Builders of small assembly and inspection machines ask us for a ready-made axis to shuttle fixtures between stations. We want to offer a single-axis linear motor stage, delivered complete except for drive and cable chain.

1. Volume is 500 a year in one size. Works cost should stay under 1,200 euros, bought parts included.
2. Travel is 680 mm between the limit switches, mounted flat. Payload is 15 kg including the customer's table, centred, with its centre of mass up to 50 mm above the load face.
3. It runs full strokes back to back at 1 m/s with 15 kg, accelerating at 1 g. Top speed is 2 m/s. Thrust is 98 N continuous and 300 N peak.
4. A runaway at 2 m/s with full payload must end without metal striking metal or anything breaking.
5. Running parts last 10,000 km.
6. Limits: 1,050 mm long; body 100 mm wide, 130 mm with everything hung on its sides; load face 90 mm above the bed; 13 kg. Loose leads don't count.
7. Beds have two rows of seven M5 holes, 70 mm apart at 130 mm pitch, bolted from above. Some customers bolt from below with M6.
8. The customer's aluminium table, at least 0.1 m², has two rows of five M4 screws, 75 mm apart at 40 mm pitch, and two 4 mm dowels.
9. The customer's drive has a 310 V bus and gives 3 A continuous and 9 A peak. It needs position in steps of 2 µm or finer, start-up commutation signals and a winding temperature signal. The 24 V controller needs both travel limits and a home signal.
10. Use is indoors and dry. A screw dropped from above must not fall into the works, and a 25 N hand push on top must not touch moving parts. The machine's guard keeps fingers out.
11. We have sawing, turning, milling, grinding, sheet metal, bonding and assembly. Suppliers offer castings, mouldings, extrusions, stampings, printing, forgings, coatings, windings and electronics.

# The design

**What the stroke asks of the motor**

The moving parts should stay near 1.7 kg, so 16.7 kg moves with full payload. At 1 g that takes 164 N, or about 170 N with seal friction. A 680 mm stroke at 1 m/s has two ramps of 0.10 s and 0.58 s of cruising. The RMS thrust is 170 × √(0.204/0.782) = 87 N, inside the 98 N asked for.

A runaway at 2 m/s carries ½ × 16.7 × 2² = 33 J. That sizes the ends.

**Iron core over one row of magnets**

An ironless motor has no magnetic pull and no cogging, but it needs two facing rows of magnets: 180 instead of 90. The cost aim decides for an iron core over a single row.

Twelve wound teeth face fourteen poles of 10 mm. This ratio keeps cogging low, and the magnets are skewed 3° as well. The price is attraction. Twelve tips of 4.6 × 30 mm at about 1 T give 398 kPa × 1,656 mm² = 660 N, and I design for 680 N.

Each phase has four coils of 104 turns in series. I estimate 98 N at 2.5 A, or 39 N/A, and 300 N at 8 A; both suit the drive's 3 A and 9 A. At 2 m/s the back-EMF is 39/3 × 2 = 26 V a phase, a 64 V peak between lines, far below 310 V.

One phase is about 34 m of 0.56 mm wire, 3.1 Ω when hot. The loss is 3 × 2.5² × 3.1 = 58 W. It leaves through the core's bare back into the carriage and the customer's table, so the continuous rating depends on that table.

**Finding room for the rails**

The bed bolts set the width. Rows 70 mm apart with 10 mm counterbores leave 60 mm between them. Two size 9 guide blocks of 20 mm beside a 42 mm coil unit need 82 mm. Rails on top of the walls would cover the bolts.

So each wall carries a shelf above the coil unit. The core runs under the shelves with 1 mm of air, and a 20 mm keel comes up between them. The height adds up as:

- floor 8 mm, track steel 4, magnet 4, foil 0.2, air gap 0.8
- core 24, keel 18, deck 12.5
- gap 2.5, cover 3.5, gap 3.5

That puts the load face at 81 mm.

Raceways ground into the base would save the rails, but they need long form grinding. Bought MGN9 rails with long blocks serve the cost aim better. The rails stand 31 mm apart and the blocks 112 mm apart.

Magnet pull and payload give 830/4 = 208 N a block. The coil unit sits 10 mm off centre, which adds 30 N. Accelerating a payload 114 mm above the air gap adds 147 × 114/112/2 = 75 N. With 50 N for preload and a little for the carriage's weight, the worst block carries about 370 N. Its life is (2,550/370)³ × 50 km, about 16,000 km.

One rail bears on a milled shoulder and its blocks bear on the keel. The other rail and its blocks have 0.5 mm of side room and are set from the carriage, so no chain of widths can jam the guide.

**An extruded base**

Milled from solid, the base would start as about 12.7 kg of aluminium and end at 5.7 kg, with undercuts below the shelves. At 500 a year a die for 6063-T6 is the cheaper way. In steel this section alone would pass 13 kg. The extrusion also gives the T-slots for the sensors. Rail seats, feet, track seat and tape face are then machined.

**Covered from above, open at the sides**

Bellows would close the stage fully. If they fold to a tenth of the travel, they add 68 mm at each end: 948 + 136 = 1,084 mm, over the limit. A fixed cover adds no length. The carriage passes under it and rises on both sides as 9 mm ledges. The 60 mm cover overhangs the 52 mm channel, so a falling screw lands on the base's shoulders.

The ledges pass 1.5 mm above those shoulders, so they would strike a screw left lying there, which could jam the carriage. A nylon scraper on both ends of each ledge therefore runs 0.5 mm above the shoulder, and its 45° face pushes the screw outward. Nylon on steel has a friction of about 0.3, and anything below tan 45° = 1 lets the screw slide off. Turned over, the same scraper serves the other side. Its tip passes over the end plate's shoulder, even with the bumper crushed 14 mm.

The bed bolts' counterbores would catch a screw too, so they get flush plastic caps. At 6.5 mm deep they would leave only 1.5 mm above an M5 head; at 8 mm they leave 3 mm, enough for a cap to hold. The fourteen caps come loose with the stage and are pressed in once it is bolted down; the model does not include them.

A flat 3.5 mm strip over the 893 mm span would bend about 6 mm under 25 N and touch the deck. Two ribs of 8 × 4 mm raise the second moment of area from 214 to about 990 mm⁴. With its ends clamped, the cover then moves 1.5 mm, weight included, of the 2.0 mm between ribs and deck grooves.

**Stopping a runaway**

A 20 mm polyurethane bumper stands 24 mm out of each end plate and can be crushed 14 mm before metal meets. I estimate 11 mm and 7.4 kN from 2 m/s.

The bumper sits 50 mm above the bed. With the end plate tipping about its lower edge, the upper screws take 7,400 × 50/63.3 = 5.8 kN each. Class 12.9 M4 screws have a proof load of 8.5 kN; ordinary 8.8 screws would yield. A payload 81 mm above the bumper puts 2.4 kN on a block, 2.65 kN with the running load, against 4.0 kN static.

**Magnet track and coil unit**

Ninety magnets lie in pockets on five steel plates, under 0.2 mm stainless foil. The pockets set pitch and skew. An off-centre screw pair lets each plate fit with its poles one way only.

The core is sixty stamped 0.5 mm laminations. Three steel T-keys draw it against the keel, so heat crosses metal to metal. The coils are bought wound, then potted in epoxy on the core.

**Position, limits and leads**

A magnetic tape with 1 µm resolution costs less than a glass scale and is fine enough. The readhead hangs from a milled block, 0.6 mm off the tape. Three Hall latches give start-up commutation, and a PTC bead on each phase reports overheating.

Bent flags pass through slotted sensors. Each limit trips 7 mm before its bumper, and home lies 29.5 mm inside the near limit.

The 5.5 mm motor lead carries only phases and earth. It turns through a duct in the deck, where a rubber saddle grips it. Hall and thermistor signals have their own screened lead to an M8 socket on the far side. The guide is no earth path, so the base has its own terminal.

**Assembly and service**

1. Rails with their blocks go on the shelves. The carriage is screwed on and sets the free rail, then gets its scrapers.
2. The coil unit slides in from the end while the base holds no magnets, and is drawn up to the keel.
3. Track plates slide in from the end away from the carriage and are screwed from below.
4. End plates, tape, readhead, flags and sensors follow, and the cover goes on last.

Grease ports open from both sides of the carriage. Changing a coil unit is slow. Its keys stand 1.5 mm into the keel and the air gap is 0.8 mm, so track plates must come out first, with the stage off its bed.

**Check against the brief**

- Cost: not costed, so the 1,200 euros aren't shown. The single magnet row, extruded base, bought guide and magnetic tape serve it, but all pieces and the assembly must be priced at 500 a year before release.
- Travel: met, 680 mm between switches and 694 mm between bumpers.
- Thrust, acceleration and speed: to be tested. The 98 N needs the customer's table as a heat sink.
- Runaway: to be tested. The estimate leaves 3 mm of crush with the motor off; a motor still pushing at 300 N would add about 3 J over the 11 mm.
- Guide life: to be tested. The 16,000 km include no load factor for shock and speed; a factor of 1.2 would leave about 9,500 km if the worst load lasted the whole stroke. It lasts for one ramp of 51 mm; cruising puts 295 N on that block and the other ramp 220 N. The mean is ∛(0.075 × 370³ + 0.85 × 295³ + 0.075 × 220³) = 298 N, so a factor of 1.2 leaves (2,550/358)³ × 50 km, about 18,000 km, and 10,000 km hold up to a factor of 1.46. Handbooks give up to 1.5 at 1 m/s, which would leave 9,300 km, so the factor must be settled with the guide's maker; above 1.46 the stage needs a guide with a higher rating.
- Size: met; 948 mm long (limit 1,050), body 90 mm (100), 117 mm over clip and socket (130), load face at 81 mm (90).
- Mass: met at about 11.7 kg of the 13 kg allowed, though over my own budget of 10.6 kg.
- Bed and table: met, with two rows of seven M5 from above, 70 mm apart at 130 mm pitch, M6 from below, and two rows of five M4, 75 mm apart at 40 mm pitch, with two 4 mm dowels.
- Electrical: position steps met at 1 µm, where 2 µm would do; all signals provided.
- Dropped screws: to be tested. A vertical fall stays out of the channel, and with the caps in, the scrapers push a screw outward off the shoulder, since a friction of 0.3 is well below the limit of 1. Before release, a drop test must show that it then falls clear of the flags, tape and sensors. It must also show that no screw topples inward under the cover: the scrapers reach in only to 31 mm from the middle, and could push such a screw into the channel. The 25 N push is to be tested, since it relies on clamped cover ends.

Weak spots that stay open:

- The side slots are open, so fingers are kept out only by the machine's guard.
- Seven millimetres stops full payload only from about 0.5 m/s, so faster overruns reach the bumper.
- A flag leaves its beam after 12 mm, so the controller must latch the limit signal. The buyer has yet to confirm that it does; otherwise the flags must be 21 mm wide, to cover the 7 mm and the full crush.
- The 1 mm flags bend at about 10 N; they should become 1.5 mm thick, which bears about 22 N.
- There is no brake, so with its torque off the carriage coasts, at worst into a bumper. The buyer must be asked whether the machine allows that.

design.py (build123d, millimetres) builds the pieces and their assembly, and ends with product, the parts list, where each made piece names the folder of its shop programs. Its other words: bodies: what moves as one, the first standing still; joins: how the copies of a body hold; joints: a tree, each at 0 in the pose drawn; stops: copies that meet at the end of a range; cables: drawn only; order: each copy with the way it comes from, and how far; show: about six seconds of the product at work; in_place: wound, tied or threaded where it sits; carries: the load of its use; yearly: how many are made in a year; spec: the ratings, loads, sizes and flows of such a product; drives: what moves each axis; tools: tool points with their payload. Part 1 of 2:

FILE: design.py
"""Semi-enclosed linear motor stage: iron-core coil unit over a magnet track, two profile rails on shelves inside the base."""
import math

from build123d import *


# Base: x along the stroke from mid-stroke, the sensor side toward -y
BASE_L, BASE_W, BASE_H = 910, 84, 57.5
CHANNEL_W = 52
FLOOR_Z, SEAT_DEPTH = 8, 0.5  # floor under the magnet track
WAIST_Y, WAIST_Z = 30, (12, 33)  # relief in the inner walls
SHELF_Y, SHELF_T, HAUNCH_Y = 11, 7, 18  # a shelf on each wall carries a rail above the coil unit
SHELF_END, SHELF_GAP, SHELF_R = 436, 28, 10.5  # the shelves are cut back where the bumpers swell
FOOT_Y, FOOT_RELIEF = 25, 0.5  # hollow between the two feet
RIB_Y, RIB_Z, RIB_H = 45, 15.5, 10.5  # side rib
SLOT_W, SLOT_LIP, NUT_ROOM = 3.4, 1.3, (3, 5.8)  # T-slot for DIN 562 M3 square nuts
WALL_LINES = (4.5, 29.5, 49)  # run-outs of the datum edge and of the scale seat
LINE_W, LINE_DEPTH = 0.8, 0.4
EDGE = 0.5
MOUNT_PITCH, MOUNT_COUNT, MOUNT_Y = 130, 7, 35
MOUNT_D, MOUNT_BORE = 5.2, (10, 8)  # for ISO 4762 M5 from above, with 3 mm over its head for a cap
MOUNT_THREAD = (6, 12)  # M6 from below
BASE_DOWEL_D, BASE_DOWEL_X, BASE_SLOT_X, BASE_SLOT_L = 5, (-390, -290), 390, 7  # ISO 2338 5 mm dowels in H7
BASE_EARTH, BASE_EARTH_THREAD = (-360, BASE_W / 2, 39.5), 9  # M4 terminal on the far wall for the machine's earth strap

# End plates, bumpers and cover
END_T, PAD_T, PAD_Z, PAD_R = 16, 3, 17, 3
HEAD_REACH, HEAD_Z, STEP_R = 8.5, 60.5, 3
END_SCREWS = ((36.5, 29.5), (30, 8))
M4_BORE, END_BORE = 8, 4.6
END_DOWEL, END_DOWEL_D, END_DOWEL_L, END_DOWEL_DEPTH = (35, 44), 3, 10, 6
DOWEL_PRESS, DOWEL_SLIP = 0.02, 0.1  # tight in the base, free in the end plate
# A bumper of 95 Shore A meets the keel, and can be crushed 14 mm before the deck reaches the head.
BUMPER_D, BUMPER_Z, BUMPER_IN, BUMPER_OUT, BUMPER_PLAY = 20, 50, 12, 24, 0.2
BUMPER_SEAT, BULGE_D = 3, 27  # only its foot is held; the rest of the pocket lets it swell
COVER_L, COVER_W, COVER_T, COVER_Z, COVER_R = 938, 60, 3.5, 74, 1.5
COVER_PLAY, COVER_SINK = 0.3, 6.72  # countersink for ISO 10642 M3
COVER_SCREW_X, COVER_SCREW_Y = (453.5, 464.5), 16
COVER_TOP = COVER_Z + COVER_T
COVER_RIB, COVER_RIB_L = (8, 4), BASE_L - 2 * (HEAD_REACH + EDGE)  # with a rib under each line it sags 0.2 mm, and bears 30 N at mid-span clear of the deck

# Carriage
CAR_L, DECK_Z, DECK_TOP, LOAD_Z, LEDGE_W = 192, 59, 71.5, 81, 9
CAR_X = -110
LOAD_PITCH, LOAD_COUNT, LOAD_Y, LOAD_DEPTH = 40, 5, 37.5, 8
LOAD_DOWEL_X, LOAD_DOWEL_D = 16, 4  # ISO 2338 4 mm dowels in H7
SPARE_M3, SPARE_M4 = ((54, 71), (82, 63.5)), (62, 63)  # for the user's cable chain bracket
SIDE_DEPTH = 6
DECK_L, RECESS_Y, CORNER_R = 168, 31, 3.5  # under the cover the deck is shorter than the ledges, and passes round the end plates' heads
GROOVE_W, GROOVE_Z = 11, 68  # grooves for the cover's ribs
KEEL_W, NECK_L = 20, 47  # rib that carries the coil unit and meets the bumpers, with a neck between each pair of guide blocks
LEAD_D, LEAD_HOLE, LEAD_X, LEAD_Z, LEAD_R = 5.5, 6, 35, 65, 17
DUCT_W, DUCT_Z, DUCT_Y, DROP_X = 6.5, 60.5, 28, (58, 76.5)  # way of the coil unit's leads through keel and deck
DROP_AT = LEAD_X + 2 * LEAD_R
SIGNAL_D, SIGNAL_X, SIGNAL_Y = 3.6, 73.8, -1.4  # Hall and thermistor lead
SOCKET_M, SOCKET_THREAD, SOCKET_HEX, SOCKET_NOSE = 8, 6, (10, 2.5), 7  # M8 flange socket (IEC 61076-2-104) on the far side
SOCKET_DEPTH = 8  # tapped past the socket's tip, so that its hexagon seats; the core hole runs on into the duct
SOCKET_WIRES_D, SPLICE_D, SPLICE_Y = 3, 5.5, (11, 27)  # the socket's own wires, and the sleeve over their joints to the signal lead
GROMMET_W, GROMMET_H, GROMMET_L, GROMMET_Y, GROMMET_SEAT = 9.2, 9, 5, -24, 8.5  # wider than its seat in the duct
EARTH_X, EARTH_Y, EARTH_Z, EARTH_D, EARTH_RISE_Y = 77, -9, 65.5, 1.5, 2  # earth stud in the deck
LUG, LOCK_WASHER, BASE_WASHER = (5.5, 6, 0.6), (6, 0.4, 3.2), (8, 0.5, 4.3)
LUG_Z = EARTH_Z + LOCK_WASHER[1] + 1
GREASE_Z, GREASE_D, GREASE_X, FEED_X = 63, 2.5, 19, 20.5  # each port and its feed, from the middle of their guide block
# A scraper on each end of the ledges runs 0.5 mm above the base's shoulder; its chamfer clears the fillet of the end plate.
SCRAPER_T, SCRAPER_H, SCRAPER_CHAMFER = 3, 20, 1
SCRAPER_Y, SCRAPER_Z, SCRAPER_SEAT, SCRAPER_THREAD = 37, 68, 4.5, 4  # its screw ends short of the flag's

# Guide: two size 9 miniature profile rails (MGN9), each with two long blocks
RAIL_L, RAIL_W, RAIL_H, RAIL_Y = 880, 9, 6.5, 15.5
RAIL_PITCH, RAIL_HOLE, RAIL_BORE = 20, 3.5, (6, 3.5)
ROW_D, ROW_Y, ROW_Z = 1.8, 4.6, 4.3  # the ball rows
GUIDE_H, BLOCK, BLOCK_BODY, BLOCK_PITCH, BLOCK_THREAD = 10, (39.9, 20, 8), 29.9, (16, 15), 3
BLOCK_X, BLOCK_SEAT_Z, M3_BORE = 56, 64.5, 6
# On the sensor side the rail bears on a shoulder and its blocks on the keel; the far rail and its blocks stand free, and are set from the carriage.
SHOULDER_H, GUIDE_FLOAT = 1.2, 0.5
RAIL_Z = DECK_Z - GUIDE_H

# Magnet track
POLE, TRACK_POLES, TRACK_COUNT = 10, 18, 5
TRACK_L = POLE * TRACK_POLES
TRACK_W, TRACK_T, TRACK_PLAY, TRACK_GAP = 47, 4, 0.3, 0.04  # the segments' milled ends butt, and so carry the pitch on
POCKET, POCKET_DEPTH, POCKET_R = (8.1, 35.4), 0.5, 2.6  # each magnet lies in a pocket, which sets its pitch and skew
TRACK_SEAT_Z = 4.5  # the segments are screwed from below
TRACK_SCREW_X, TRACK_SCREW_Y = (-60, 10, 60), 19.5  # the middle pair is off centre, so a segment fits with its poles one way only
MAGNET, SKEW = (8, 30, 4), 3
FOIL_W, FOIL_T = 31, 0.2
AIR_GAP = 0.8

# Coil unit: 12 wound teeth over 14 poles
COIL_X = -10  # the core's middle, from that of the carriage
TEETH = 12
TOOTH_PITCH = 14 * POLE / TEETH
TOOTH_W, TOOTH_H, YOKE_H, END_TOOTH = 4.6, 15, 9, 4
LAM_T, LAM_COUNT = 0.5, 60
CORE_L, CORE_W, CORE_H = TEETH * TOOTH_PITCH + 2 * END_TOOTH, LAM_T * LAM_COUNT, TOOTH_H + YOKE_H
CORE_Z = FLOOR_Z + TRACK_T + MAGNET[2] + FOIL_T + AIR_GAP
KEEL_Z = CORE_Z + CORE_H
KEY_X, KEY_STEM, KEY_HEAD, KEY_LIP, KEY_PROUD, KEY_PLAY = (-41, 0, 41), 7, (11, 2.5), 2, 1.5, 0.1
KEY_STEM_L, KEY_SLOT = KEEL_W - 1, (KEY_STEM + 2 * KEY_PLAY, KEY_PROUD + EDGE)
COIL_SEAT_Z = 62
COIL_IN, COIL_BUILD, COIL_H, COIL_Z = (4.9, 31.6), 3.2, 14, 0.5
POT_X, POT_W, POT_H = (-77, 102), 42, 18.5  # the resin ends below the T-slots, and the keys go in when it has cured
CORE_PIN, CORE_PIN_AT = (2, 34), (CORE_L / 2 - END_TOOTH / 2, 10)  # earths every lamination by the bare edge of its hole
BOARD, BOARD_PARTS, BOARD_Z, BOARD_IN = (28, 30, 1), (25.5, 20, 2), 2.5, 1.5
BOARD_X = CORE_L / 2 - BOARD_IN + BOARD[0] / 2
HALL_PITCH, HALL_CLEAR = 2 * POLE / 3, 10.5  # so far from the end tooth, the first latch switches within 2 electrical degrees of its place
PTC_D, PTC_L = 3, 9
PTC_X = [k * TOOTH_PITCH for k in (1, 3, 5)]  # one bead on each phase: between coils 7 and 8, 9 and 10, 11 and 12
PTC_Y, PTC_Z = CORE_W / 2 + 1.6, COIL_Z + COIL_H + PTC_D / 2
WIRE_D, WIRE_RISE, LANES = 0.8, 2.5, (16.1, 17, 17.9, 18.7)  # sleeved coil tails, side by side over the end turns

# Encoder, flags and sensors
SCALE, SCALE_Z, READ_GAP = (762, 1.4, 10), 39.5, 0.6
READHEAD, READHEAD_X = (46, 14, 13), 5.5
HOLDER, HOLDER_X, HOLDER_CHAMFER = (38, 16, 23), 2, 2
HOLDER_SCREW_X, HOLDER_SCREW_Z, HOLDER_BORE = 6.5, 65, (6, 9)
READ_SCREW_X, READ_SCREW_Y, READ_BORE = 14, 48, (6.5, 8)
HOLDER_Z = SCALE_Z + READHEAD[2] / 2
READ_Y = BASE_W / 2 + SCALE[1] + READ_GAP
CLIP_X, CLIP_Z, CLIP_W, CLIP_T, CLIP_DROP = 5.5, 60.5, 6, 0.8, (6.5, 11.5)
FLAG_X, FLAG_W, FLAG_T, FLAG_R = 88, 12, 1, 1
FLAG_TOP, FLAG_STEP, FLAG_TIP, FLAG_OUT = 73.5, 60, 26, 12
FLAG_SCREW_Z = (70.5, 64.7)
LIMIT_X, HOME_X = 434, -404.5
SENSOR, SENSOR_Z, FORK = (6, 15, 19), 12, (6, 9)
SLIT, SENSOR_FOOT, SENSOR_LAMP = (1, 0.4, 6), (0.8, 1.2), (0.3, 6, 4)
BEAM, BEAM_DROP = (0.8, 0.8, 1.2), 2.5  # the beam's aperture lies near the arms' tips, where the flag covers it whole
EAR_X, EAR_R, EAR_T = 10.5, 3.5, 2.5
NUT = (5.5, 1.8)

# Leads
ENCODER_D, SENSOR_LEAD_D = 4.5, 2.8
TIE, TIE_W, TIE_T = (-454, -53.3, 19.5), 2.5, 0.8
MOTOR_PLUG, ENCODER_PLUG, SENSOR_PLUG = (18.7, 42), (14.5, 44), (10, 32)
MOTOR_TAIL, ENCODER_TAIL = (106, -72), (104, -90)
SENSOR_TAILS = ((-440, 62), (-440, 51), (440, 51))

HALF_TRAVEL = BASE_L / 2 - BUMPER_OUT - DECK_L / 2
SIDES = (-1, 1)
UP = (Align.CENTER, Align.CENTER, Align.MIN)
DOWN = (Align.CENTER, Align.CENTER, Align.MAX)
PITCH = {3: 0.5, 4: 0.7, 6: 1, 8: 1}  # M8 is fine
CLEAR = {3: 3.4, 4: 4.5}


def row(pitch, count):
    return [(k - (count - 1) / 2) * pitch for k in range(count)]


def facing(at, normal):
    """The place of a hole's mouth or of a screw's head, with its z out of the face."""
    return Plane(at, z_dir=normal).location


def drilled(d, depth):
    """A blind hole down from z = 0, with the drill's point."""
    point = d / 2 / math.tan(math.radians(59))
    with BuildPart(mode=Mode.PRIVATE) as hole:
        with BuildSketch(Plane.XZ):
            Polygon((0, 0), (0, -depth - point), (d / 2, -depth), (d / 2, 0), align=None)
        revolve(axis=Axis.Z)
    return hole.part


def tap_drill_depth(m, depth):
    return depth + 2 * PITCH[m]


def tapped(m, depth):
    """A blind metric thread down from z = 0, over its core hole."""
    with BuildPart(mode=Mode.PRIVATE) as hole:
        Cylinder(m / 2, depth, align=DOWN)
        add(drilled(m - PITCH[m], tap_drill_depth(m, depth)))
    return hole.part


MOUNTS = [(x, s * MOUNT_Y) for s in SIDES for x in row(MOUNT_PITCH, MOUNT_COUNT)]
TRACK_X = row(TRACK_L, TRACK_COUNT)
TRACK_HOLES = [(x, s * TRACK_SCREW_Y) for s in SIDES for x in TRACK_SCREW_X]
TRACK_SCREWS = [(at + x, y) for at in TRACK_X for x, y in TRACK_HOLES]
END_HOLES = [(s * y, z) for s in SIDES for y, z in END_SCREWS]
END_DOWELS = [(s * END_DOWEL[0], END_DOWEL[1]) for s in SIDES]
COVER_HOLES = [(e * x, s * COVER_SCREW_Y) for e in SIDES for x in COVER_SCREW_X for s in SIDES]
LOAD_HOLES = [(x, s * LOAD_Y) for s in SIDES for x in row(LOAD_PITCH, LOAD_COUNT)]
LOAD_DOWELS = [(s * LOAD_DOWEL_X, s * LOAD_Y) for s in SIDES]
BLOCKS = [(e * BLOCK_X, s) for s in SIDES for e in SIDES]
BLOCK_HOLES = [(e * BLOCK_PITCH[0] / 2, s * BLOCK_PITCH[1] / 2) for e in SIDES for s in SIDES]
BLOCK_SCREWS = [(x + u, s * RAIL_Y + v) for x, s in BLOCKS for u, v in BLOCK_HOLES]
RAIL_HOLES = row(RAIL_PITCH, RAIL_L // RAIL_PITCH)
RAIL_SCREWS = [(x, s * RAIL_Y) for s in SIDES for x in RAIL_HOLES]
NECK_Y = {s: RAIL_Y - BLOCK[1] / 2 - GUIDE_FLOAT * (s > 0) for s in SIDES}
SHOULDER_Y = {s: RAIL_Y + RAIL_W / 2 + GUIDE_FLOAT * (s > 0) for s in SIDES}
GREASE_PORTS, GREASE_FEEDS = ([(x - s * math.copysign(reach, x), s) for x, s in BLOCKS] for reach in (GREASE_X, FEED_X))
COIL_SCREWS = [(COIL_X + x, 0) for x in KEY_X]
FLAG_SCREWS = [(e * FLAG_X, z) for e in SIDES for z in FLAG_SCREW_Z]
HOLDER_SCREWS = [(HOLDER_X + e * HOLDER_SCREW_X, HOLDER_SCREW_Z) for e in SIDES]
SIDE_M3 = [*FLAG_SCREWS, *HOLDER_SCREWS, *[(e * x, z) for e in SIDES for x, z in SPARE_M3]]
SIDE_M4 = [(e * SPARE_M4[0], SPARE_M4[1]) for e in SIDES]
SENSOR_X = (-LIMIT_X, HOME_X, LIMIT_X)
END_THREAD, COVER_THREAD, GREASE_THREAD = 15, 7.5, 7


def base_section(stock=0.0):
    """The extrusion's outline in (y, z); stock is what it carries on the faces that are machined."""
    wall, inner, rib = BASE_W / 2, CHANNEL_W / 2, RIB_Y - BASE_W / 2
    datum, low, high = WALL_LINES
    lip, slope, floor = RIB_Y - SLOT_LIP, WAIST_Y - inner, FLOOR_Z + SEAT_DEPTH
    back, seat, shoulder = lip - NUT_ROOM[0], RAIL_Z + stock, SHOULDER_Y[-1] - stock

    def line(z, below, above):
        return [(wall + below, z - LINE_W / 2 - below), (wall - LINE_DEPTH, z), (wall + above, z + LINE_W / 2 + above)]

    t_slot = [(RIB_Y, SLOT_W / 2), (lip, SLOT_W / 2), (lip, NUT_ROOM[1] / 2), (back, NUT_ROOM[1] / 2)]
    rib_half = [(wall, RIB_H / 2 + rib), (RIB_Y, RIB_H / 2), *t_slot]
    half = [(FOOT_Y - FOOT_RELIEF, FOOT_RELIEF), (FOOT_Y + stock, -stock), (wall - EDGE - stock, -stock), (wall + stock, EDGE + stock),
            *line(datum, stock, 0),
            *[(y, RIB_Z - z) for y, z in rib_half], *[(y, RIB_Z + z) for y, z in reversed(rib_half)],
            *line(low, 0, stock), *line(high, stock, 0),
            (wall, BASE_H - EDGE), (wall - EDGE, BASE_H), (inner + EDGE, BASE_H), (inner - stock, BASE_H - EDGE - stock),
            (inner - stock, seat + SHOULDER_H), (shoulder, seat + SHOULDER_H), (shoulder, seat), (SHELF_Y, seat),
            (SHELF_Y, RAIL_Z - SHELF_T + EDGE), (SHELF_Y + EDGE, RAIL_Z - SHELF_T), (HAUNCH_Y, RAIL_Z - SHELF_T),
            (WAIST_Y, WAIST_Z[1]), (WAIST_Y, WAIST_Z[0] + slope), (inner, WAIST_Z[0]),
            (inner, floor + 1), (inner - 1, floor)]
    return half + [(-y, z) for y, z in reversed(half)]


def make_base():
    with BuildPart() as base:
        with BuildSketch(Plane.YZ):
            Polygon(*base_section(), align=None)
        extrude(amount=BASE_L / 2, both=True)
        with Locations((0, 0, FLOOR_Z)):
            Box(BASE_L, TRACK_W + TRACK_PLAY, SEAT_DEPTH, align=UP, mode=Mode.SUBTRACT)
        with Locations((0, 0, RAIL_Z)):
            Box(BASE_L, SHOULDER_Y[1], SHOULDER_H, align=(Align.CENTER, Align.MIN, Align.MIN), mode=Mode.SUBTRACT)
        with BuildSketch(Plane.XY.offset(RAIL_Z)):
            with Locations(*[(e * (SHELF_END + SHELF_GAP), 0) for e in SIDES]):
                RectangleRounded(2 * SHELF_GAP, SHELF_GAP, SHELF_R)
            with Locations(*RAIL_SCREWS):
                Circle(3 / 2)
        extrude(amount=-SHELF_T, mode=Mode.SUBTRACT)
        with Locations(*[(x, y, BASE_H) for x, y in MOUNTS]):
            Cylinder(MOUNT_D / 2, BASE_H, align=DOWN, mode=Mode.SUBTRACT)
            Cylinder(MOUNT_BORE[0] / 2, MOUNT_BORE[1], align=DOWN, mode=Mode.SUBTRACT)
        with Locations(*MOUNTS):
            Cylinder(MOUNT_THREAD[0] / 2, MOUNT_THREAD[1], align=UP, mode=Mode.SUBTRACT)
        with Locations(*TRACK_SCREWS):
            Cylinder(CLEAR[4] / 2, FLOOR_Z, align=UP, mode=Mode.SUBTRACT)
            Cylinder(M4_BORE / 2, TRACK_SEAT_Z, align=UP, mode=Mode.SUBTRACT)
        with BuildSketch():
            with Locations(*[(x, 0) for x in BASE_DOWEL_X]):
                Circle(BASE_DOWEL_D / 2)
            with Locations((BASE_SLOT_X, 0)):
                SlotOverall(BASE_SLOT_L, BASE_DOWEL_D)
        extrude(amount=FLOOR_Z, mode=Mode.SUBTRACT)
        with Locations(*[facing((e * BASE_L / 2, y, z), (e, 0, 0)) for e in SIDES for y, z in END_HOLES]):
            add(tapped(4, END_THREAD), mode=Mode.SUBTRACT)
        with Locations(*[facing((e * BASE_L / 2, y, z), (e, 0, 0)) for e in SIDES for y, z in END_DOWELS]):
            add(drilled(END_DOWEL_D - DOWEL_PRESS, END_DOWEL_DEPTH), mode=Mode.SUBTRACT)
        with Locations(facing(BASE_EARTH, (0, 1, 0))):
            add(tapped(4, BASE_EARTH_THREAD), mode=Mode.SUBTRACT)
    return base.part


def end_outline():
    """The end plate seen along the stroke, as (y, z, corner radius)."""
    half = [(BASE_W / 2, 0, EDGE), (BASE_W / 2, BASE_H, EDGE), (COVER_W / 2, BASE_H, STEP_R), (COVER_W / 2, COVER_TOP, COVER_R)]
    return half + [(-y, z, r) for y, z, r in reversed(half)]


def rounded(corners):
    """A face inside corners (u, v, radius)."""
    with BuildSketch(mode=Mode.PRIVATE) as outline:
        Polygon(*[corner[:2] for corner in corners], align=None)
        for radius in sorted({r for *_, r in corners if r}):
            spots = [Vector(u, v) for u, v, r in corners if r == radius]
            fillet([v for v in outline.vertices() if any((Vector(v) - s).length < 1e-6 for s in spots)], radius)
    return outline.sketch


def make_end_plate():
    """x = 0 is the face that bears on the base."""
    with BuildPart() as plate:
        with BuildSketch(Plane.YZ.offset(-HEAD_REACH)):
            add(rounded(end_outline()))
        extrude(amount=HEAD_REACH + END_T + PAD_T)
        with BuildSketch(Plane.YZ):
            Rectangle(2 * BASE_W, 2 * HEAD_Z)
        extrude(amount=-HEAD_REACH, mode=Mode.SUBTRACT)
        with BuildSketch(Plane.YZ.offset(END_T)):
            Rectangle(2 * BASE_W, 2 * COVER_Z)
            with Locations((0, PAD_Z)):
                RectangleRounded(COVER_W, COVER_TOP, PAD_R, align=(Align.CENTER, Align.MIN), mode=Mode.SUBTRACT)
        extrude(amount=PAD_T, mode=Mode.SUBTRACT)
        with Locations(((COVER_L - BASE_L) / 2 + COVER_PLAY, 0, COVER_Z)):
            Box(2 * END_T, BASE_W, 2 * COVER_T, align=(Align.MAX, Align.CENTER, Align.MIN), mode=Mode.SUBTRACT)
        with Locations(*[facing((END_T, y, z), (1, 0, 0)) for y, z in END_HOLES]):
            CounterBoreHole(CLEAR[4] / 2, M4_BORE / 2, END_BORE, END_T)
        with Locations(*[facing((0, y, z), (-1, 0, 0)) for y, z in END_DOWELS]):
            add(drilled(END_DOWEL_D + DOWEL_SLIP, END_DOWEL_DEPTH), mode=Mode.SUBTRACT)
        with Locations(facing((BUMPER_IN - BUMPER_SEAT, 0, BUMPER_Z), (-1, 0, 0))):
            Cylinder((BUMPER_D + BUMPER_PLAY) / 2, BUMPER_SEAT, align=DOWN, mode=Mode.SUBTRACT)
            Cylinder(BULGE_D / 2, BUMPER_IN + HEAD_REACH, align=UP, mode=Mode.SUBTRACT)
        with Locations(*[(x - BASE_L / 2, y, COVER_Z) for x, y in COVER_HOLES if x > 0]):
            add(tapped(3, COVER_THREAD), mode=Mode.SUBTRACT)
    return plate.part


def make_bumper():
    with BuildPart() as bumper:
        Cylinder(BUMPER_D / 2, BUMPER_IN + BUMPER_OUT, align=UP)
    return bumper.part


def cover_section():
    """The cover's outline as (y, z, corner radius), with a fine line along each row of screws and a rib under it."""
    inner, outer = (COVER_SCREW_Y + s * COVER_RIB[0] / 2 for s in SIDES)
    half = [(inner, 0, EDGE), (inner, -COVER_RIB[1], EDGE), (outer, -COVER_RIB[1], EDGE), (outer, 0, EDGE),
            (COVER_W / 2, 0, EDGE), (COVER_W / 2, COVER_T, COVER_R), (COVER_SCREW_Y + LINE_W / 2, COVER_T, 0),
            (COVER_SCREW_Y, COVER_T - LINE_DEPTH / 2, 0), (COVER_SCREW_Y - LINE_W / 2, COVER_T, 0)]
    return half + [(-y, z, r) for y, z, r in reversed(half)]


def make_cover():
    with BuildPart() as cover:
        with BuildSketch(Plane.YZ):
            add(rounded(cover_section()))
        extrude(amount=COVER_L / 2, both=True)
        with Locations(*[(e * COVER_L / 2, 0, 0) for e in SIDES]):
            Box(COVER_L - COVER_RIB_L, COVER_W, COVER_RIB[1], align=DOWN, mode=Mode.SUBTRACT)
        with Locations(*[(x, y, COVER_T) for x, y in COVER_HOLES]):
            CounterSinkHole(CLEAR[3] / 2, COVER_SINK / 2, counter_sink_angle=90)
    return cover.part


def make_guide_rail():
    with BuildPart() as rail:
        with BuildSketch(Plane.YZ) as section:
            Rectangle(RAIL_W, RAIL_H, align=(Align.CENTER, Align.MIN))
            chamfer(section.vertices(), 0.3)
            with Locations(*[(s * ROW_Y, ROW_Z) for s in SIDES]):
                Circle(ROW_D / 2, mode=Mode.SUBTRACT)
        extrude(amount=RAIL_L / 2, both=True)
        with Locations(*[(x, 0, RAIL_H) for x in RAIL_HOLES]):
            CounterBoreHole(RAIL_HOLE / 2, RAIL_BORE[0] / 2, RAIL_BORE[1], RAIL_H)
    return rail.part


def make_guide_block():
    """z = 0 is the rail's underside. Steel body, end caps with their seals, and a rib without play for each row of preloaded balls."""
    length, width, height = BLOCK
    with BuildPart() as block:
        with Locations((0, 0, GUIDE_H - height / 2)):
            Box(BLOCK_BODY, width, height)
            Box(length, width - 0.6, height - 0.6)
        Box(length, RAIL_W + 0.4, RAIL_H + 0.2, align=UP, mode=Mode.SUBTRACT)
        with BuildSketch(Plane.YZ):
            with Locations(*[(s * ROW_Y, ROW_Z) for s in SIDES]):
                Circle(ROW_D / 2)
        extrude(amount=BLOCK_BODY / 2, both=True)
        with Locations(*[(x, y, GUIDE_H) for x, y in BLOCK_HOLES]):
            Hole(3 / 2, BLOCK_THREAD)
    return block.part


def track_outline():
    """A segment from above; its ends lean with the magnets."""
    end, side = (TRACK_L - TRACK_GAP) / 2, TRACK_W / 2
    lean = side * math.tan(math.radians(SKEW))
    return [(-end + lean, -side), (end + lean, -side), (end - lean, side), (-end - lean, side)]


def make_track_plate():
    with BuildPart() as plate:
        with BuildSketch():
            Polygon(*track_outline(), align=None)
        extrude(amount=TRACK_T + POCKET_DEPTH)
        with BuildSketch(Plane.XY.offset(TRACK_T)):
            with Locations(*[(x, 0) for x in row(POLE, TRACK_POLES)]):
                RectangleRounded(*POCKET, POCKET_R, rotation=SKEW)
        extrude(amount=POCKET_DEPTH, mode=Mode.SUBTRACT)
        with Locations(*TRACK_HOLES):
            Hole(4 / 2)
    return plate.part


def make_magnet():
    with BuildPart() as magnet:
        Box(*MAGNET)
    return magnet.part


def make_magnet_cover():
    with BuildPart() as foil:
        with BuildSketch():
            RectangleRounded(TRACK_L - TRACK_PLAY, FOIL_W, 1)
        extrude(amount=FOIL_T)
    return foil.part


def carriage_section():
    wall, ledge = BASE_W / 2, BASE_W / 2 - LEDGE_W
    half = [(KEEL_W / 2, KEEL_Z), (KEEL_W / 2, DECK_Z), (wall, DECK_Z), (wall, LOAD_Z), (ledge, LOAD_Z), (ledge, DECK_TOP)]
    return half + [(-y, z) for y, z in reversed(half)]


def make_carriage():
    """x = 0 is its middle; heights are those above the base's underside."""
    wall = BASE_W / 2
    with BuildPart() as carriage:
        with BuildSketch(Plane.YZ):
            Polygon(*carriage_section(), align=None)
        extrude(amount=CAR_L / 2, both=True)
        chamfer(carriage.edges().group_by(Axis.Z)[-1], EDGE)
        with BuildSketch(Plane.XY.offset(KEEL_Z)):
            with Locations(*[(e * CAR_L / 2, 0) for e in SIDES]):
                RectangleRounded(CAR_L - DECK_L, 2 * RECESS_Y, CORNER_R)
        extrude(amount=DECK_TOP - KEEL_Z, mode=Mode.SUBTRACT)
        with BuildSketch(Plane.XY.offset(KEEL_Z)):
            with Locations(*[(x, s * (NECK_Y[s] + KEEL_W / 2)) for x, s in BLOCKS]):
                RectangleRounded(NECK_L, KEEL_W, CORNER_R)
        extrude(amount=DECK_Z - KEEL_Z, mode=Mode.SUBTRACT)
        with Locations(*[(0, s * COVER_SCREW_Y, GROOVE_Z) for s in SIDES]):
            Box(CAR_L, GROOVE_W, DECK_TOP - GROOVE_Z, align=UP, mode=Mode.SUBTRACT)
        with Locations(*[(x, y, LOAD_Z) for x, y in LOAD_HOLES]):
            add(tapped(4, LOAD_DEPTH), mode=Mode.SUBTRACT)
        with Locations(*[(x, y, LOAD_Z) for x, y in LOAD_DOWELS]):
            add(drilled(LOAD_DOWEL_D, LOAD_DEPTH), mode=Mode.SUBTRACT)
        with Locations(*[(x, y, DECK_TOP) for x, y in BLOCK_SCREWS]):
            CounterBoreHole(CLEAR[3] / 2, M3_BORE / 2, DECK_TOP - BLOCK_SEAT_Z, DECK_TOP - DECK_Z)
        with Locations(*[(x, y, DECK_TOP) for x, y in COIL_SCREWS]):
            CounterBoreHole(CLEAR[4] / 2, M4_BORE / 2, DECK_TOP - COIL_SEAT_Z, DECK_TOP - KEEL_Z)
        with Locations(*[(x, y, KEEL_Z) for x, y in COIL_SCREWS]):
            Box(KEY_SLOT[0], KEEL_W, KEY_SLOT[1], align=UP, mode=Mode.SUBTRACT)
        # the leads rise through the keel and turn in the deck: the motor lead to the sensor side, the signal lead to its socket
        with BuildSketch(Plane.XY.offset(DUCT_Z)):
            with BuildLine():
                FilletPolyline((LEAD_X, -DUCT_Y), (LEAD_X, 0), (DROP_X[0], 0), radius=LEAD_R)
                offset(amount=DUCT_W / 2)
            make_face()
            with Locations((LEAD_X, -(DUCT_Y + LEAD_R) / 2)):
                SlotCenterToCenter(DUCT_Y - LEAD_R, GROMMET_SEAT, rotation=90)
            with Locations((SIGNAL_X, DUCT_Y / 2)):
                SlotCenterToCenter(DUCT_Y, DUCT_W, rotation=90)
        extrude(amount=DECK_TOP - DUCT_Z, mode=Mode.SUBTRACT)
        with BuildSketch(Plane.XY.offset(KEEL_Z)):
            with Locations((sum(DROP_X) / 2, 0)):
                SlotCenterToCenter(DROP_X[1] - DROP_X[0], DUCT_W)
        extrude(amount=DECK_TOP - KEEL_Z, mode=Mode.SUBTRACT)
        with BuildSketch(Plane.XY.offset(EARTH_Z)):
            with Locations((EARTH_X, EARTH_Y / 2)):
                SlotCenterToCenter(-EARTH_Y, DUCT_W, rotation=90)
        extrude(amount=DECK_TOP - EARTH_Z, mode=Mode.SUBTRACT)
        with Locations((EARTH_X, EARTH_Y, EARTH_Z)):
            Cylinder(3 / 2, EARTH_Z - DECK_Z, align=DOWN, mode=Mode.SUBTRACT)
        with Locations(facing((LEAD_X, -wall, LEAD_Z), (0, -1, 0))):
            Cylinder(LEAD_HOLE / 2, wall - DUCT_Y, align=DOWN, mode=Mode.SUBTRACT)
        with Locations(facing((SIGNAL_X, wall, LEAD_Z), (0, 1, 0))):
            Cylinder(SOCKET_M / 2, SOCKET_DEPTH, align=DOWN, mode=Mode.SUBTRACT)
            add(drilled(SOCKET_M - PITCH[SOCKET_M], wall - DUCT_Y), mode=Mode.SUBTRACT)
        # grease ways that open over the rail at an end of each block
        with Locations(*[facing((x, s * wall, GREASE_Z), (0, s, 0)) for x, s in GREASE_PORTS]):
            add(tapped(4, GREASE_THREAD), mode=Mode.SUBTRACT)
            add(drilled(GREASE_D, wall - RAIL_Y), mode=Mode.SUBTRACT)
        with Locations(*[facing((x, s * RAIL_Y, DECK_Z), (0, 0, -1)) for x, s in GREASE_FEEDS]):
            add(drilled(GREASE_D, GREASE_Z - DECK_Z), mode=Mode.SUBTRACT)
        with Locations(*[facing((x, -wall, z), (0, -1, 0)) for x, z in SIDE_M3]):
            add(tapped(3, SIDE_DEPTH), mode=Mode.SUBTRACT)
        with Locations(*[facing((x, -wall, z), (0, -1, 0)) for x, z in SIDE_M4]):
            add(tapped(4, GREASE_THREAD), mode=Mode.SUBTRACT)
        with Locations(*[facing((e * CAR_L / 2, s * SCRAPER_Y, SCRAPER_Z), (e, 0, 0)) for e in SIDES for s in SIDES]):
            add(tapped(3, SCRAPER_THREAD), mode=Mode.SUBTRACT)
    return carriage.part


def make_scraper():
    """x = 0 bears on the ledge's end, y = 0 is the middle of the stage; turned over, it serves the other side."""
    inner, outer = RECESS_Y, BASE_W / 2
    reach = SCRAPER_T + outer - inner
    with BuildPart() as scraper:
        with BuildSketch():
            Polygon((0, inner), (reach, inner), (SCRAPER_T, outer), (0, outer), align=None)
        extrude(amount=SCRAPER_H / 2, both=True)
        chamfer(scraper.edges().filter_by(Axis.X).group_by(Axis.Y)[0], SCRAPER_CHAMFER)
        with Locations(facing((SCRAPER_SEAT, SCRAPER_Y, 0), (1, 0, 0))):
            Cylinder(CLEAR[3] / 2, SCRAPER_SEAT, align=DOWN, mode=Mode.SUBTRACT)
            Cylinder(M3_BORE / 2, reach, align=UP, mode=Mode.SUBTRACT)
    return scraper.part


def lamination_outline():
    """The comb as (x, z, corner radius): wound teeth, chamfered end teeth with a seat for the Hall board, T-slots in the back."""
    end, inner, root, tip = CORE_L / 2, CORE_L / 2 - END_TOOTH, 0.4, 0.25
    seat = BOARD_Z + BOARD[2] + 0.1
    right = [(inner, TOOTH_H, root), (inner, 0, tip), (end - 2, 0, 0), (end, 1.2, 0), (end, BOARD_Z, 0), (end - BOARD_IN, BOARD_Z, 0),
             (end - BOARD_IN, seat, 0), (end, seat, 0), (end, CORE_H, 1)]
    teeth = [corner for x in row(TOOTH_PITCH, TEETH) for corner in
             ((x - TOOTH_W / 2, TOOTH_H, root), (x - TOOTH_W / 2, 0, tip), (x + TOOTH_W / 2, 0, tip), (x + TOOTH_W / 2, TOOTH_H, root))]
    stem, head, lip = KEY_STEM / 2 + KEY_PLAY, KEY_HEAD[0] / 2 + 3 * KEY_PLAY, CORE_H - KEY_LIP
    slot = [(stem, CORE_H, tip), (stem, lip, tip), (head, lip, tip), (head, lip - KEY_HEAD[1] - 0.3, tip)]
    slots = [corner for x in reversed(KEY_X) for corner in
             (*[(x + u, v, r) for u, v, r in slot], *[(x - u, v, r) for u, v, r in reversed(slot)])]
    return teeth + right + slots + [(-x, z, r) for x, z, r in reversed(right)]


def make_lamination():
    with BuildPart() as lamination:
        with BuildSketch():
            add(rounded(lamination_outline()))
            with Locations(CORE_PIN_AT):
                Circle(CORE_PIN[0] / 2, mode=Mode.SUBTRACT)
        extrude(amount=LAM_T)
    return lamination.part


def make_core_key():
    """z = 0 bears under the lips of the core's T-slot."""
    with BuildPart() as key:
        Box(KEY_HEAD[0], CORE_W, KEY_HEAD[1], align=DOWN)
        Box(KEY_STEM, KEY_STEM_L, KEY_LIP + KEY_PROUD, align=UP)
        Hole(4 / 2)
    return key.part


def make_coil():
    with BuildPart() as coil:
        with BuildSketch():
            RectangleRounded(COIL_IN[0] + 2 * COIL_BUILD, COIL_IN[1] + 2 * COIL_BUILD, 1 + COIL_BUILD)
            RectangleRounded(*COIL_IN, 1, mode=Mode.SUBTRACT)
        extrude(amount=COIL_H)
    return coil.part


def make_hall_board():
    with BuildPart() as board:
        with BuildSketch():
            RectangleRounded(BOARD[0], BOARD[1], 1)
        extrude(amount=BOARD[2])
    return board.part


def make_thermistor():
    with BuildPart() as bead:
        Cylinder(PTC_D / 2, PTC_L, rotation=(0, 90, 0))
        fillet(bead.edges().filter_by(GeomType.CIRCLE), 0.8)
    return bead.part


def make_potting():
    """z = 0 is the face over the magnets; the tooth tips and the core's back stay bare."""
    with BuildPart() as potting:
        with BuildSketch():
            with Locations((sum(POT_X) / 2, 0)):
                RectangleRounded(POT_X[1] - POT_X[0], POT_W, 2)
        extrude(amount=POT_H)
        with BuildSketch(Plane.XZ):
            Polygon(*[corner[:2] for corner in lamination_outline()], align=None)
            with Locations((0, TOOTH_H - COIL_Z)):
                Rectangle(CORE_L, CORE_H, align=(Align.CENTER, Align.MIN))
        extrude(amount=CORE_W / 2, both=True, mode=Mode.SUBTRACT)
        with BuildSketch(Plane.XY.offset(COIL_Z)):
            with Locations(*[(x, 0) for x in row(TOOTH_PITCH, TEETH)]):
                RectangleRounded(COIL_IN[0] + 2 * COIL_BUILD, COIL_IN[1] + 2 * COIL_BUILD, 1 + COIL_BUILD)
            Rectangle(TEETH * TOOTH_PITCH, CORE_W)
        extrude(amount=COIL_H, mode=Mode.SUBTRACT)
        with Locations((BOARD_X, 0, BOARD_Z)):
            Box(BOARD[0], BOARD[1], BOARD[2] + 0.1, align=UP, mode=Mode.SUBTRACT)
        with Locations((BOARD_X + BOARD_IN / 2, 3, BOARD_Z + BOARD[2])):
            Box(*BOARD_PARTS, align=UP, mode=Mode.SUBTRACT)
        # the resin closes round the leads, the coil connections and the thermistors; their room is left open
        motor, earth = DROP_AT - COIL_X, EARTH_X - COIL_X
        with BuildSketch(Plane.XY.offset(BOARD_Z)):
            with Locations(((motor + earth) / 2, 0)):
                SlotCenterToCenter(earth - motor, DUCT_W)
        extrude(amount=POT_H, mode=Mode.SUBTRACT)
        with Locations((motor + EARTH_D, 0, CORE_PIN_AT[1])):
            Box(motor + EARTH_D - CORE_PIN_AT[0] + CORE_PIN[0] / 2, CORE_PIN[1] - CORE_W / 2, CORE_PIN[0],
                align=(Align.MAX, Align.MAX, Align.CENTER), mode=Mode.SUBTRACT)
        with BuildSketch(Plane.XY.offset(COIL_Z + COIL_H)):
            with Locations((earth, 0)):
                RectangleRounded(earth + CORE_L / 2 - END_TOOTH, POT_W - 3, 1, align=(Align.MAX, Align.CENTER))
            with Locations((CORE_L / 2 + 2, 0)):
                Rectangle(2 * CORE_L, CORE_W, align=(Align.MAX, Align.CENTER), mode=Mode.SUBTRACT)
        extrude(amount=PTC_D, mode=Mode.SUBTRACT)
    return potting.part


def make_scale():
    with BuildPart() as tape:
        Box(*SCALE, align=(Align.CENTER, Align.MAX, Align.CENTER))
    return tape.part


def make_readhead():
    """About the middle of the face that looks at the scale."""
    with BuildPart() as head:
        Box(*READHEAD, align=(Align.CENTER, Align.MAX, Align.CENTER))
        chamfer(head.edges(), EDGE)
        with Locations((-READHEAD[0] / 2, -READHEAD[1] / 2, -4)):
            Box(0.6, 10, 2.5, mode=Mode.SUBTRACT)  # window of the signal lamp
        with Locations(*[(HOLDER_X - READHEAD_X + e * READ_SCREW_X, READ_Y - READ_SCREW_Y, READHEAD[2] / 2) for e in SIDES]):
            Hole(3 / 2, 7)
    return head.part


def make_readhead_block():
    """y = 0 bears on the carriage, z = 0 on the readhead."""
    length, depth, height = HOLDER
    with BuildPart() as block:
        with BuildSketch() as plan:
            Rectangle(length, depth, align=(Align.CENTER, Align.MAX))
            chamfer(plan.vertices().group_by(Axis.Y)[0], HOLDER_CHAMFER)
        extrude(amount=height)
        Box(length, READ_Y - BASE_W / 2, DECK_Z - HOLDER_Z, align=(Align.CENTER, Align.MAX, Align.MIN), mode=Mode.SUBTRACT)
        with Locations(*[(e * READ_SCREW_X, BASE_W / 2 - READ_SCREW_Y, height) for e in SIDES]):
            CounterBoreHole(CLEAR[3] / 2, READ_BORE[0] / 2, READ_BORE[1])
        with Locations(*[facing((x - HOLDER_X, -depth, z - HOLDER_Z), (0, -1, 0)) for x, z in HOLDER_SCREWS]):
            CounterBoreHole(CLEAR[3] / 2, HOLDER_BORE[0] / 2, HOLDER_BORE[1])
        with Locations(facing((CLIP_X - HOLDER_X, -depth, CLIP_Z - HOLDER_Z), (0, -1, 0))):
            add(tapped(3, SIDE_DEPTH), mode=Mode.SUBTRACT)
    return block.part


def make_cable_clip():
    """About its screw hole, y = 0 on the block; as screwed down, it closes on both leads, one under the other."""
    middle = -CLIP_T - LEAD_D / 2
    with BuildPart() as clip:
        with BuildSketch(Plane.YZ):
            with Locations((middle, -sum(CLIP_DROP) / 2)):
                SlotCenterToCenter(CLIP_DROP[1] - CLIP_DROP[0], LEAD_D + 2 * CLIP_T, rotation=90)
                Rectangle(ENCODER_D - 1, CLIP_DROP[1] - CLIP_DROP[0], mode=Mode.SUBTRACT)
            with Locations((0, CLIP_W / 2)):
                Rectangle(2 * CLIP_T, CLIP_W / 2 + CLIP_DROP[0], align=Align.MAX)
            for drop, d in zip(CLIP_DROP, (LEAD_D, ENCODER_D)):
                with Locations((middle, -drop)):
                    Circle(d / 2, mode=Mode.SUBTRACT)
        extrude(amount=CLIP_W / 2, both=True)
        with Locations(facing((0, 0, 0), (0, 1, 0))):
            Hole(CLEAR[3] / 2, 2 * CLIP_T)
    return clip.part


def make_flag():
    """y = 0 bears on the carriage; heights are those above the base's underside."""
    t, r = FLAG_T, FLAG_R
    with BuildPart() as flag:
        with BuildSketch(Plane.YZ):
            add(rounded([(0, FLAG_TOP, 0), (-t, FLAG_TOP, 0), (-t, FLAG_STEP, r), (-FLAG_OUT, FLAG_STEP, r + t), (-FLAG_OUT, FLAG_TIP, 0),
                         (t - FLAG_OUT, FLAG_TIP, 0), (t - FLAG_OUT, FLAG_STEP - t, r), (0, FLAG_STEP - t, r + t)]))
        extrude(amount=FLAG_W / 2, both=True)
        ends = flag.edges().filter_by(Axis.Y).group_by(Axis.Z)
        fillet(ends[0] + ends[-1], r)
        with Locations(*[facing((0, 0, z), (0, 1, 0)) for z in FLAG_SCREW_Z]):
            Hole(CLEAR[3] / 2, t)
    return flag.part


def make_sensor():
    """y = 0 bears on the side rib, z = 0 is the line of its screws."""
    with BuildPart() as sensor:
        with Locations((0, 0, SENSOR_Z - RIB_Z)):
            Box(*SENSOR, align=(Align.CENTER, Align.MAX, Align.MIN))
        with Locations((0, -SENSOR[1] / 2, SENSOR_Z - RIB_Z + SENSOR[2])):
            Box(SENSOR[0], *FORK, align=DOWN, mode=Mode.SUBTRACT)
        chamfer(sensor.edges().filter_by(Axis.X).group_by(Axis.Z)[-1], 0.8)
        # a blind groove in each arm with the beam's aperture in it, the lamp's window in each side, and the lip of the bottom cover
        with Locations((0, -SENSOR[1] / 2, SENSOR_Z - RIB_Z + SENSOR[2] - FORK[1] / 2)):
            Box(SLIT[0], FORK[0] + 2 * SLIT[1], SLIT[2], mode=Mode.SUBTRACT)
        with Locations((0, -SENSOR[1] / 2, SENSOR_Z - RIB_Z + SENSOR[2] - BEAM_DROP)):
            Box(BEAM[0], FORK[0] + 2 * BEAM[1], BEAM[2], mode=Mode.SUBTRACT)
        with Locations(*[(e * (SENSOR[0] - SENSOR_LAMP[0]) / 2, -0.65 * SENSOR[1], 0.5) for e in SIDES]):
            Box(*SENSOR_LAMP, mode=Mode.SUBTRACT)
        with Locations((0, -SENSOR[1], SENSOR_Z - RIB_Z)):
            Box(SENSOR[0], *SENSOR_FOOT, align=(Align.CENTER, Align.MAX, Align.MIN))
        with BuildSketch(Plane.XZ):
            SlotCenterToCenter(2 * EAR_X, 2 * EAR_R)
            with Locations(*[(e * EAR_X, 0) for e in SIDES]):
                Circle(3.2 / 2, mode=Mode.SUBTRACT)
        extrude(amount=EAR_T)
    return sensor.part


def make_cable_tie():
    """Round two leads that lie side by side along x."""
    room = SENSOR_LEAD_D + 0.1
    with BuildPart() as tie:
        with BuildSketch(Plane.YZ):
            SlotCenterToCenter(room, room + 2 * TIE_T)
            SlotCenterToCenter(room, room, mode=Mode.SUBTRACT)
        extrude(amount=TIE_W / 2, both=True)
        with Locations((0, -room / 2, -room / 2 - TIE_T / 2)):
            Box(4.5, 4.5, 4.5, align=DOWN)
    return tie.part


def make_plug(d, length):
    """A round cable plug along x from the lead's entry, with its coupling nut and coding key."""
    with BuildPart() as plug:
        with BuildSketch():
            Polygon((0, 0), (0, 0.25 * d), (0.3 * length, 0.42 * d), (0.68 * length, 0.42 * d), (0.7 * length, d / 2),
                    (length, d / 2), (length, 0.36 * d), (0.8 * length, 0.36 * d), (0.8 * length, 0), align=None)
        revolve(axis=Axis.X)
        with Locations((0.8 * length, 0, 0.34 * d)):
            Box(0.18 * length, 0.12 * d, 0.12 * d, align=(Align.MIN, Align.CENTER, Align.CENTER))
    return plug.part


def make_signal_socket():
    """z = 0 bears on the carriage: fixing thread, hexagon, and the threaded nose with its coding key."""
    across, thick = SOCKET_HEX
    with BuildPart() as socket:
        Cylinder(SOCKET_M / 2, SOCKET_THREAD, align=DOWN)
        with BuildSketch():
            RegularPolygon(across / 2, 6, major_radius=False)
        extrude(amount=thick)
        with BuildSketch(Plane.XY.offset(thick)):
            Circle(SOCKET_M / 2)
            Circle(2.9, mode=Mode.SUBTRACT)
            with Locations((2.9, 0)):
                Rectangle(1, 1)
        extrude(amount=SOCKET_NOSE)
    return socket.part


def make_grommet():
    """A rubber saddle about the motor lead; the duct squeezes its legs onto the jacket."""
    with BuildPart() as grommet:
        with BuildSketch():
            with Locations((0, DUCT_Z - LEAD_Z)):
                Rectangle(GROMMET_W, GROMMET_H, align=(Align.CENTER, Align.MIN))
                SlotCenterToCenter(2 * (LEAD_Z - DUCT_Z), LEAD_D, rotation=90, mode=Mode.SUBTRACT)
        extrude(amount=GROMMET_L)
    return grommet.part


def make_earth_lug():
    ring, reach, thick = LUG
    with BuildPart() as lug:
        with BuildSketch():
            Circle(ring / 2)
            Rectangle(2, reach, align=(Align.CENTER, Align.MAX))
            Circle(3.2 / 2, mode=Mode.SUBTRACT)
        extrude(amount=thick)
        with Locations(facing((0, -reach, 1), (0, 1, 0))):
            Cylinder(0.95, reach / 2, align=UP)
    return lug.part


def make_lock_washer(d, thick, bore):
    with BuildPart() as washer:
        Cylinder(d / 2, thick, align=UP)
        Hole(bore / 2)
    return washer.part


def make_slot_nut():
    with BuildPart() as nut:
        Box(NUT[0], NUT[0], NUT[1], align=DOWN)
        Hole(3 / 2)
    return nut.part


def make_grease_nipple():
    with BuildPart() as nipple:
        Cylinder(4 / 2, 4, align=DOWN)
        Cone(0.4, 1.3, 1, align=DOWN, mode=Mode.SUBTRACT)
    return nipple.part


def make_dowel(d, length):
    with BuildPart() as dowel:
        Cylinder(d / 2, length, align=UP)
        chamfer(dowel.edges().filter_by(GeomType.CIRCLE), d / 10)
    return dowel.part


def make_screw(m, length, kind="cap"):
    """ISO 4762 cap, ISO 7045 pan or ISO 10642 countersunk screw."""
    head, high, key = {("cap", 3): (5.5, 3, 2.5), ("cap", 4): (7, 4, 3), ("pan", 3): (5.6, 2.4, 3), ("countersunk", 3): (6.72, 1.86, 2)}[kind, m]
    top = 0 if kind == "countersunk" else high
    with BuildPart() as screw:
        Cylinder(m / 2, length, align=DOWN)
        if kind == "countersunk":
            Cone(m / 2, head / 2, high, align=DOWN)
        else:
            Cylinder(head / 2, high, align=UP)
            fillet(screw.edges().sort_by(Axis.Z)[-1], {"cap": m / 10, "pan": 1.2}[kind])
        with BuildSketch(Plane.XY.offset(top)):
            if kind == "pan":
                Rectangle(key, 0.7)
                Rectangle(0.7, key)
            else:
                RegularPolygon(key / 2, 6, major_radius=False)
        extrude(amount=-0.55 * high, mode=Mode.SUBTRACT)
    return screw.part

CAR = Pos(CAR_X, 0, 0)
COIL_UNIT = CAR * Pos(COIL_X, 0, CORE_Z)
ENDS = [Rot(0, 0, turn) * Pos(BASE_L / 2, 0, 0) for turn in (180, 0)]
FRONT = (0, -1, 0)
CLIP_Y = -BASE_W / 2 - HOLDER[1]

if __name__ == "__main__":
    end_plate, bumper, track_plate, magnet, foil = make_end_plate(), make_bumper(), make_track_plate(), make_magnet(), make_magnet_cover()
    rail, block, lamination, key, coil, thermistor = make_guide_rail(), make_guide_block(), make_lamination(), make_core_key(), make_coil(), make_thermistor()
    flag, sensor, nut, nipple, sensor_plug = make_flag(), make_sensor(), make_slot_nut(), make_grease_nipple(), make_plug(*SENSOR_PLUG)
    scraper = make_scraper()
    end_dowel, long_screw, cover_screw, short_screw = make_dowel(END_DOWEL_D, END_DOWEL_L), make_screw(4, 25), make_screw(3, 10, "countersunk"), make_screw(4, 8)
    guide_screw, holder_screw, read_screw, pan_screw = make_screw(3, 8), make_screw(3, 12), make_screw(3, 20), make_screw(3, 6, "pan")
    assembly = Compound(children=[
        Location() * make_base(),  # Base-1
        *[Pos(0, s * RAIL_Y, RAIL_Z) * rail for s in SIDES],  # Guide rail
        *[Pos(x, y, RAIL_Z + RAIL_H - RAIL_BORE[1]) * guide_screw for x, y in RAIL_SCREWS],  # Rail screw
        *[Pos(x, 0, FLOOR_Z) * track_plate for x in TRACK_X],  # Track plate
        *[Pos(x, 0, FLOOR_Z + TRACK_T + MAGNET[2] / 2) * Rot(0, 0, SKEW) * Rot(180 * (k % 2), 0, 0) * magnet for k, x in enumerate(row(POLE, TRACK_POLES * TRACK_COUNT))],  # Magnet
        *[Pos(x, 0, FLOOR_Z + TRACK_T + MAGNET[2]) * foil for x in TRACK_X],  # Magnet cover
        *[facing((x, y, TRACK_SEAT_Z), (0, 0, -1)) * short_screw for x, y in TRACK_SCREWS],  # Track screw
        *[end * end_plate for end in ENDS],  # End plate
        *[end * facing((-END_DOWEL_L / 2, y, z), (1, 0, 0)) * end_dowel for end in ENDS for y, z in END_DOWELS],  # End dowel
        *[end * facing((END_T - END_BORE, y, z), (1, 0, 0)) * long_screw for end in ENDS for y, z in END_HOLES],  # End screw
        *[end * facing((BUMPER_IN, 0, BUMPER_Z), (-1, 0, 0)) * bumper for end in ENDS],  # Bumper
        Pos(0, 0, COVER_Z) * make_cover(),  # Cover-1
        *[Pos(x, y, COVER_TOP) * cover_screw for x, y in COVER_HOLES],  # Cover screw
        Pos(0, -BASE_W / 2, SCALE_Z) * make_scale(),  # Scale-1
        *[Pos(x, -RIB_Y, RIB_Z) * sensor for x in SENSOR_X],  # Sensor
        *[Pos(x + e * EAR_X, SLOT_LIP - RIB_Y, RIB_Z) * Rot(90, 0, 0) * nut for x in SENSOR_X for e in SIDES],  # Slot nut
        *[facing((x + e * EAR_X, -RIB_Y - EAR_T, RIB_Z), FRONT) * pan_screw for x in SENSOR_X for e in SIDES],  # Sensor screw
        CAR * make_carriage(),  # Carriage-1
        *[CAR * Pos(x, s * RAIL_Y, RAIL_Z) * block for x, s in BLOCKS],  # Guide block
        *[CAR * Pos(x, y, BLOCK_SEAT_Z) * guide_screw for x, y in BLOCK_SCREWS],  # Block screw
        *[CAR * facing((x, s * (BASE_W / 2 - 1.5), GREASE_Z), (0, s, 0)) * nipple for x, s in GREASE_PORTS],  # Grease nipple
        *[CAR * Pos(e * CAR_L / 2, 0, SCRAPER_Z) * Rot(0, 0, 90 * (1 - e)) * Rot(90 * (1 - e * s), 0, 0) * scraper for e in SIDES for s in SIDES],  # Scraper
        *[CAR * facing((e * (CAR_L / 2 + SCRAPER_SEAT), s * SCRAPER_Y, SCRAPER_Z), (e, 0, 0)) * guide_screw for e in SIDES for s in SIDES],  # Scraper screw
        *[COIL_UNIT * Pos(0, y + LAM_T / 2, 0) * Rot(90, 0, 0) * lamination for y in row(LAM_T, LAM_COUNT)],  # Lamination
        *[COIL_UNIT * Pos(x, 0, CORE_H - KEY_LIP) * key for x in KEY_X],  # Core key
        *[COIL_UNIT * Pos(x, 0, COIL_Z) * coil for x in row(TOOTH_PITCH, TEETH)],  # Coil
        COIL_UNIT * Pos(BOARD_X, 0, BOARD_Z) * make_hall_board(),  # Hall board-1
        *[COIL_UNIT * Pos(x, PTC_Y, PTC_Z) * thermistor for x in PTC_X],  # Thermistor
        COIL_UNIT * facing((CORE_PIN_AT[0], CORE_W / 2, CORE_PIN_AT[1]), FRONT) * make_dowel(*CORE_PIN),  # Core earth pin-1
        COIL_UNIT * make_potting(),  # Potting-1
        *[CAR * Pos(x, y, COIL_SEAT_Z) * long_screw for x, y in COIL_SCREWS],  # Coil screw
        CAR * facing((SIGNAL_X, BASE_W / 2, LEAD_Z), (0, 1, 0)) * make_signal_socket(),  # Signal socket-1
        CAR * Pos(LEAD_X, GROMMET_Y + GROMMET_L / 2, LEAD_Z) * Rot(90, 0, 0) * make_grommet(),  # Grommet-1
        CAR * Pos(EARTH_X, EARTH_Y, EARTH_Z) * make_lock_washer(*LOCK_WASHER),  # Lock washer-1
        CAR * Pos(EARTH_X, EARTH_Y, EARTH_Z + LOCK_WASHER[1]) * Rot(0, 0, 180) * make_earth_lug(),  # Earth lug-1
        CAR * Pos(EARTH_X, EARTH_Y, EARTH_Z + LOCK_WASHER[1] + LUG[2]) * pan_screw,  # Earth screw-1
        CAR * Pos(HOLDER_X, -BASE_W / 2, HOLDER_Z) * make_readhead_block(),  # Readhead block-1
        *[CAR * facing((x, CLIP_Y + HOLDER_BORE[1], z), FRONT) * holder_screw for x, z in HOLDER_SCREWS],  # Readhead block screw
        CAR * Pos(READHEAD_X, -READ_Y, SCALE_Z) * make_readhead(),  # Readhead-1
        *[CAR * Pos(HOLDER_X + e * READ_SCREW_X, -READ_SCREW_Y, HOLDER_Z + HOLDER[2] - READ_BORE[1]) * read_screw for e in SIDES],  # Readhead screw
        CAR * Pos(CLIP_X, CLIP_Y, CLIP_Z) * make_cable_clip(),  # Cable clip-1
        CAR * facing((CLIP_X, CLIP_Y - 2 * CLIP_T, CLIP_Z), FRONT) * pan_screw,  # Clip screw-1
        *[CAR * Pos(e * FLAG_X, -BASE_W / 2, 0) * flag for e in SIDES],  # Flag
        *[CAR * facing((x, -BASE_W / 2 - FLAG_T, z), FRONT) * pan_screw for x, z in FLAG_SCREWS],  # Flag screw
        facing(BASE_EARTH, (0, 1, 0)) * make_lock_washer(*BASE_WASHER),  # Base earth washer-1
        facing(BASE_EARTH, (0, 1, 0)) * Pos(0, 0, BASE_WASHER[1]) * short_screw,  # Base earth screw-1
        Pos(*TIE) * make_cable_tie(),  # Cable tie-1
        CAR * Pos(*MOTOR_TAIL, MOTOR_PLUG[0] / 2) * make_plug(*MOTOR_PLUG),  # Motor plug-1
        CAR * Pos(*ENCODER_TAIL, ENCODER_PLUG[0] / 2) * make_plug(*ENCODER_PLUG),  # Encoder plug-1
        *[Pos(x, y, SENSOR_PLUG[0] / 2) * Rot(0, 0, 180 * (x > 0)) * sensor_plug for x, y in SENSOR_TAILS],  # Sensor plug
    ])


def copies(name, last, first=1):
    return [f"{name}-{k}" for k in range(first, last + 1)]


def put(names, way, travel):
    return {"put": [names] if isinstance(names, str) else names, "from": list(way), "travel": travel}


def female(m, start, end):
    return {"male": False, "d": m, "pitch": PITCH[m], "from": list(start), "to": list(end)}


def cable(body, d, corners, finish="black rubber"):
    """A lead through corners (x, y, z), each rounded to a little over three diameters, or to a fourth number."""
    points = [Vector(corner[:3]) + Vector(CAR_X * (body == "carriage"), 0, 0) for corner in corners]
    radii = [corner[3] if len(corner) > 3 else 3.05 * d for corner in corners[1:]]
    ways = [(b - a).normalized() for a, b in zip(points, points[1:])]
    marks = [(points[0], ways[0])]
    for corner, radius, before, after in zip(points[1:], radii, ways, ways[1:]):
        turn = math.radians(before.get_angle(after))
        start, inward = corner - before * radius * math.tan(turn / 2), (after - before * before.dot(after)).normalized()
        for angle in (0, turn / 2, turn):
            marks.append((start + before * radius * math.sin(angle) + inward * radius * (1 - math.cos(angle)),
                          before * math.cos(angle) + inward * math.sin(angle)))
    marks.append((points[-1], ways[-1]))
    marks = marks[:1] + [mark for mark, following in zip(marks[1:], marks[2:]) if min((mark[0] - other[0]).length for other in (following, marks[0])) > 1] + marks[-1:]
    return {"d": d, "finish": finish, "through": [[body, [round(v, 2) for v in at], [round(v, 3) for v in way]] for at, way in marks]}


def potted(d, corners, finish):
    """A wire in the coil unit, through corners that are measured from the middle of the core's tooth tips."""
    return cable("carriage", d, [(COIL_X + x, y, CORE_Z + z) for x, y, z in corners], finish)


def coil_link(a, b, y, finish):
    """A sleeved wire from the end turn of coil a to that of coil b."""
    top, (start, end) = COIL_Z + COIL_H, (row(TOOTH_PITCH, TEETH)[k - 1] for k in (a, b))
    return potted(WIRE_D, [(start, y, top), (start, y, top + WIRE_RISE), (end, y, top + WIRE_RISE), (end, y, top)], finish)


def phase_wires(coils, feed_lane, link_lane, finish):
    """One phase from the motor lead through its four coils; neighbours are joined finish to finish, so their poles are opposed."""
    first, second, third, last = coils
    top, x, y = COIL_Z + COIL_H, row(TOOTH_PITCH, TEETH)[first - 1], -LANES[feed_lane]
    entry, high = DROP_AT - COIL_X + feed_lane - 1.5, top + WIRE_RISE
    return [potted(WIRE_D, [(entry, -LEAD_D / 2, high), (entry, y, high), (x, y, high), (x, y, top)], finish),
            coil_link(first, second, LANES[-1], finish), coil_link(second, third, -LANES[link_lane], finish), coil_link(third, last, LANES[-1], finish)]
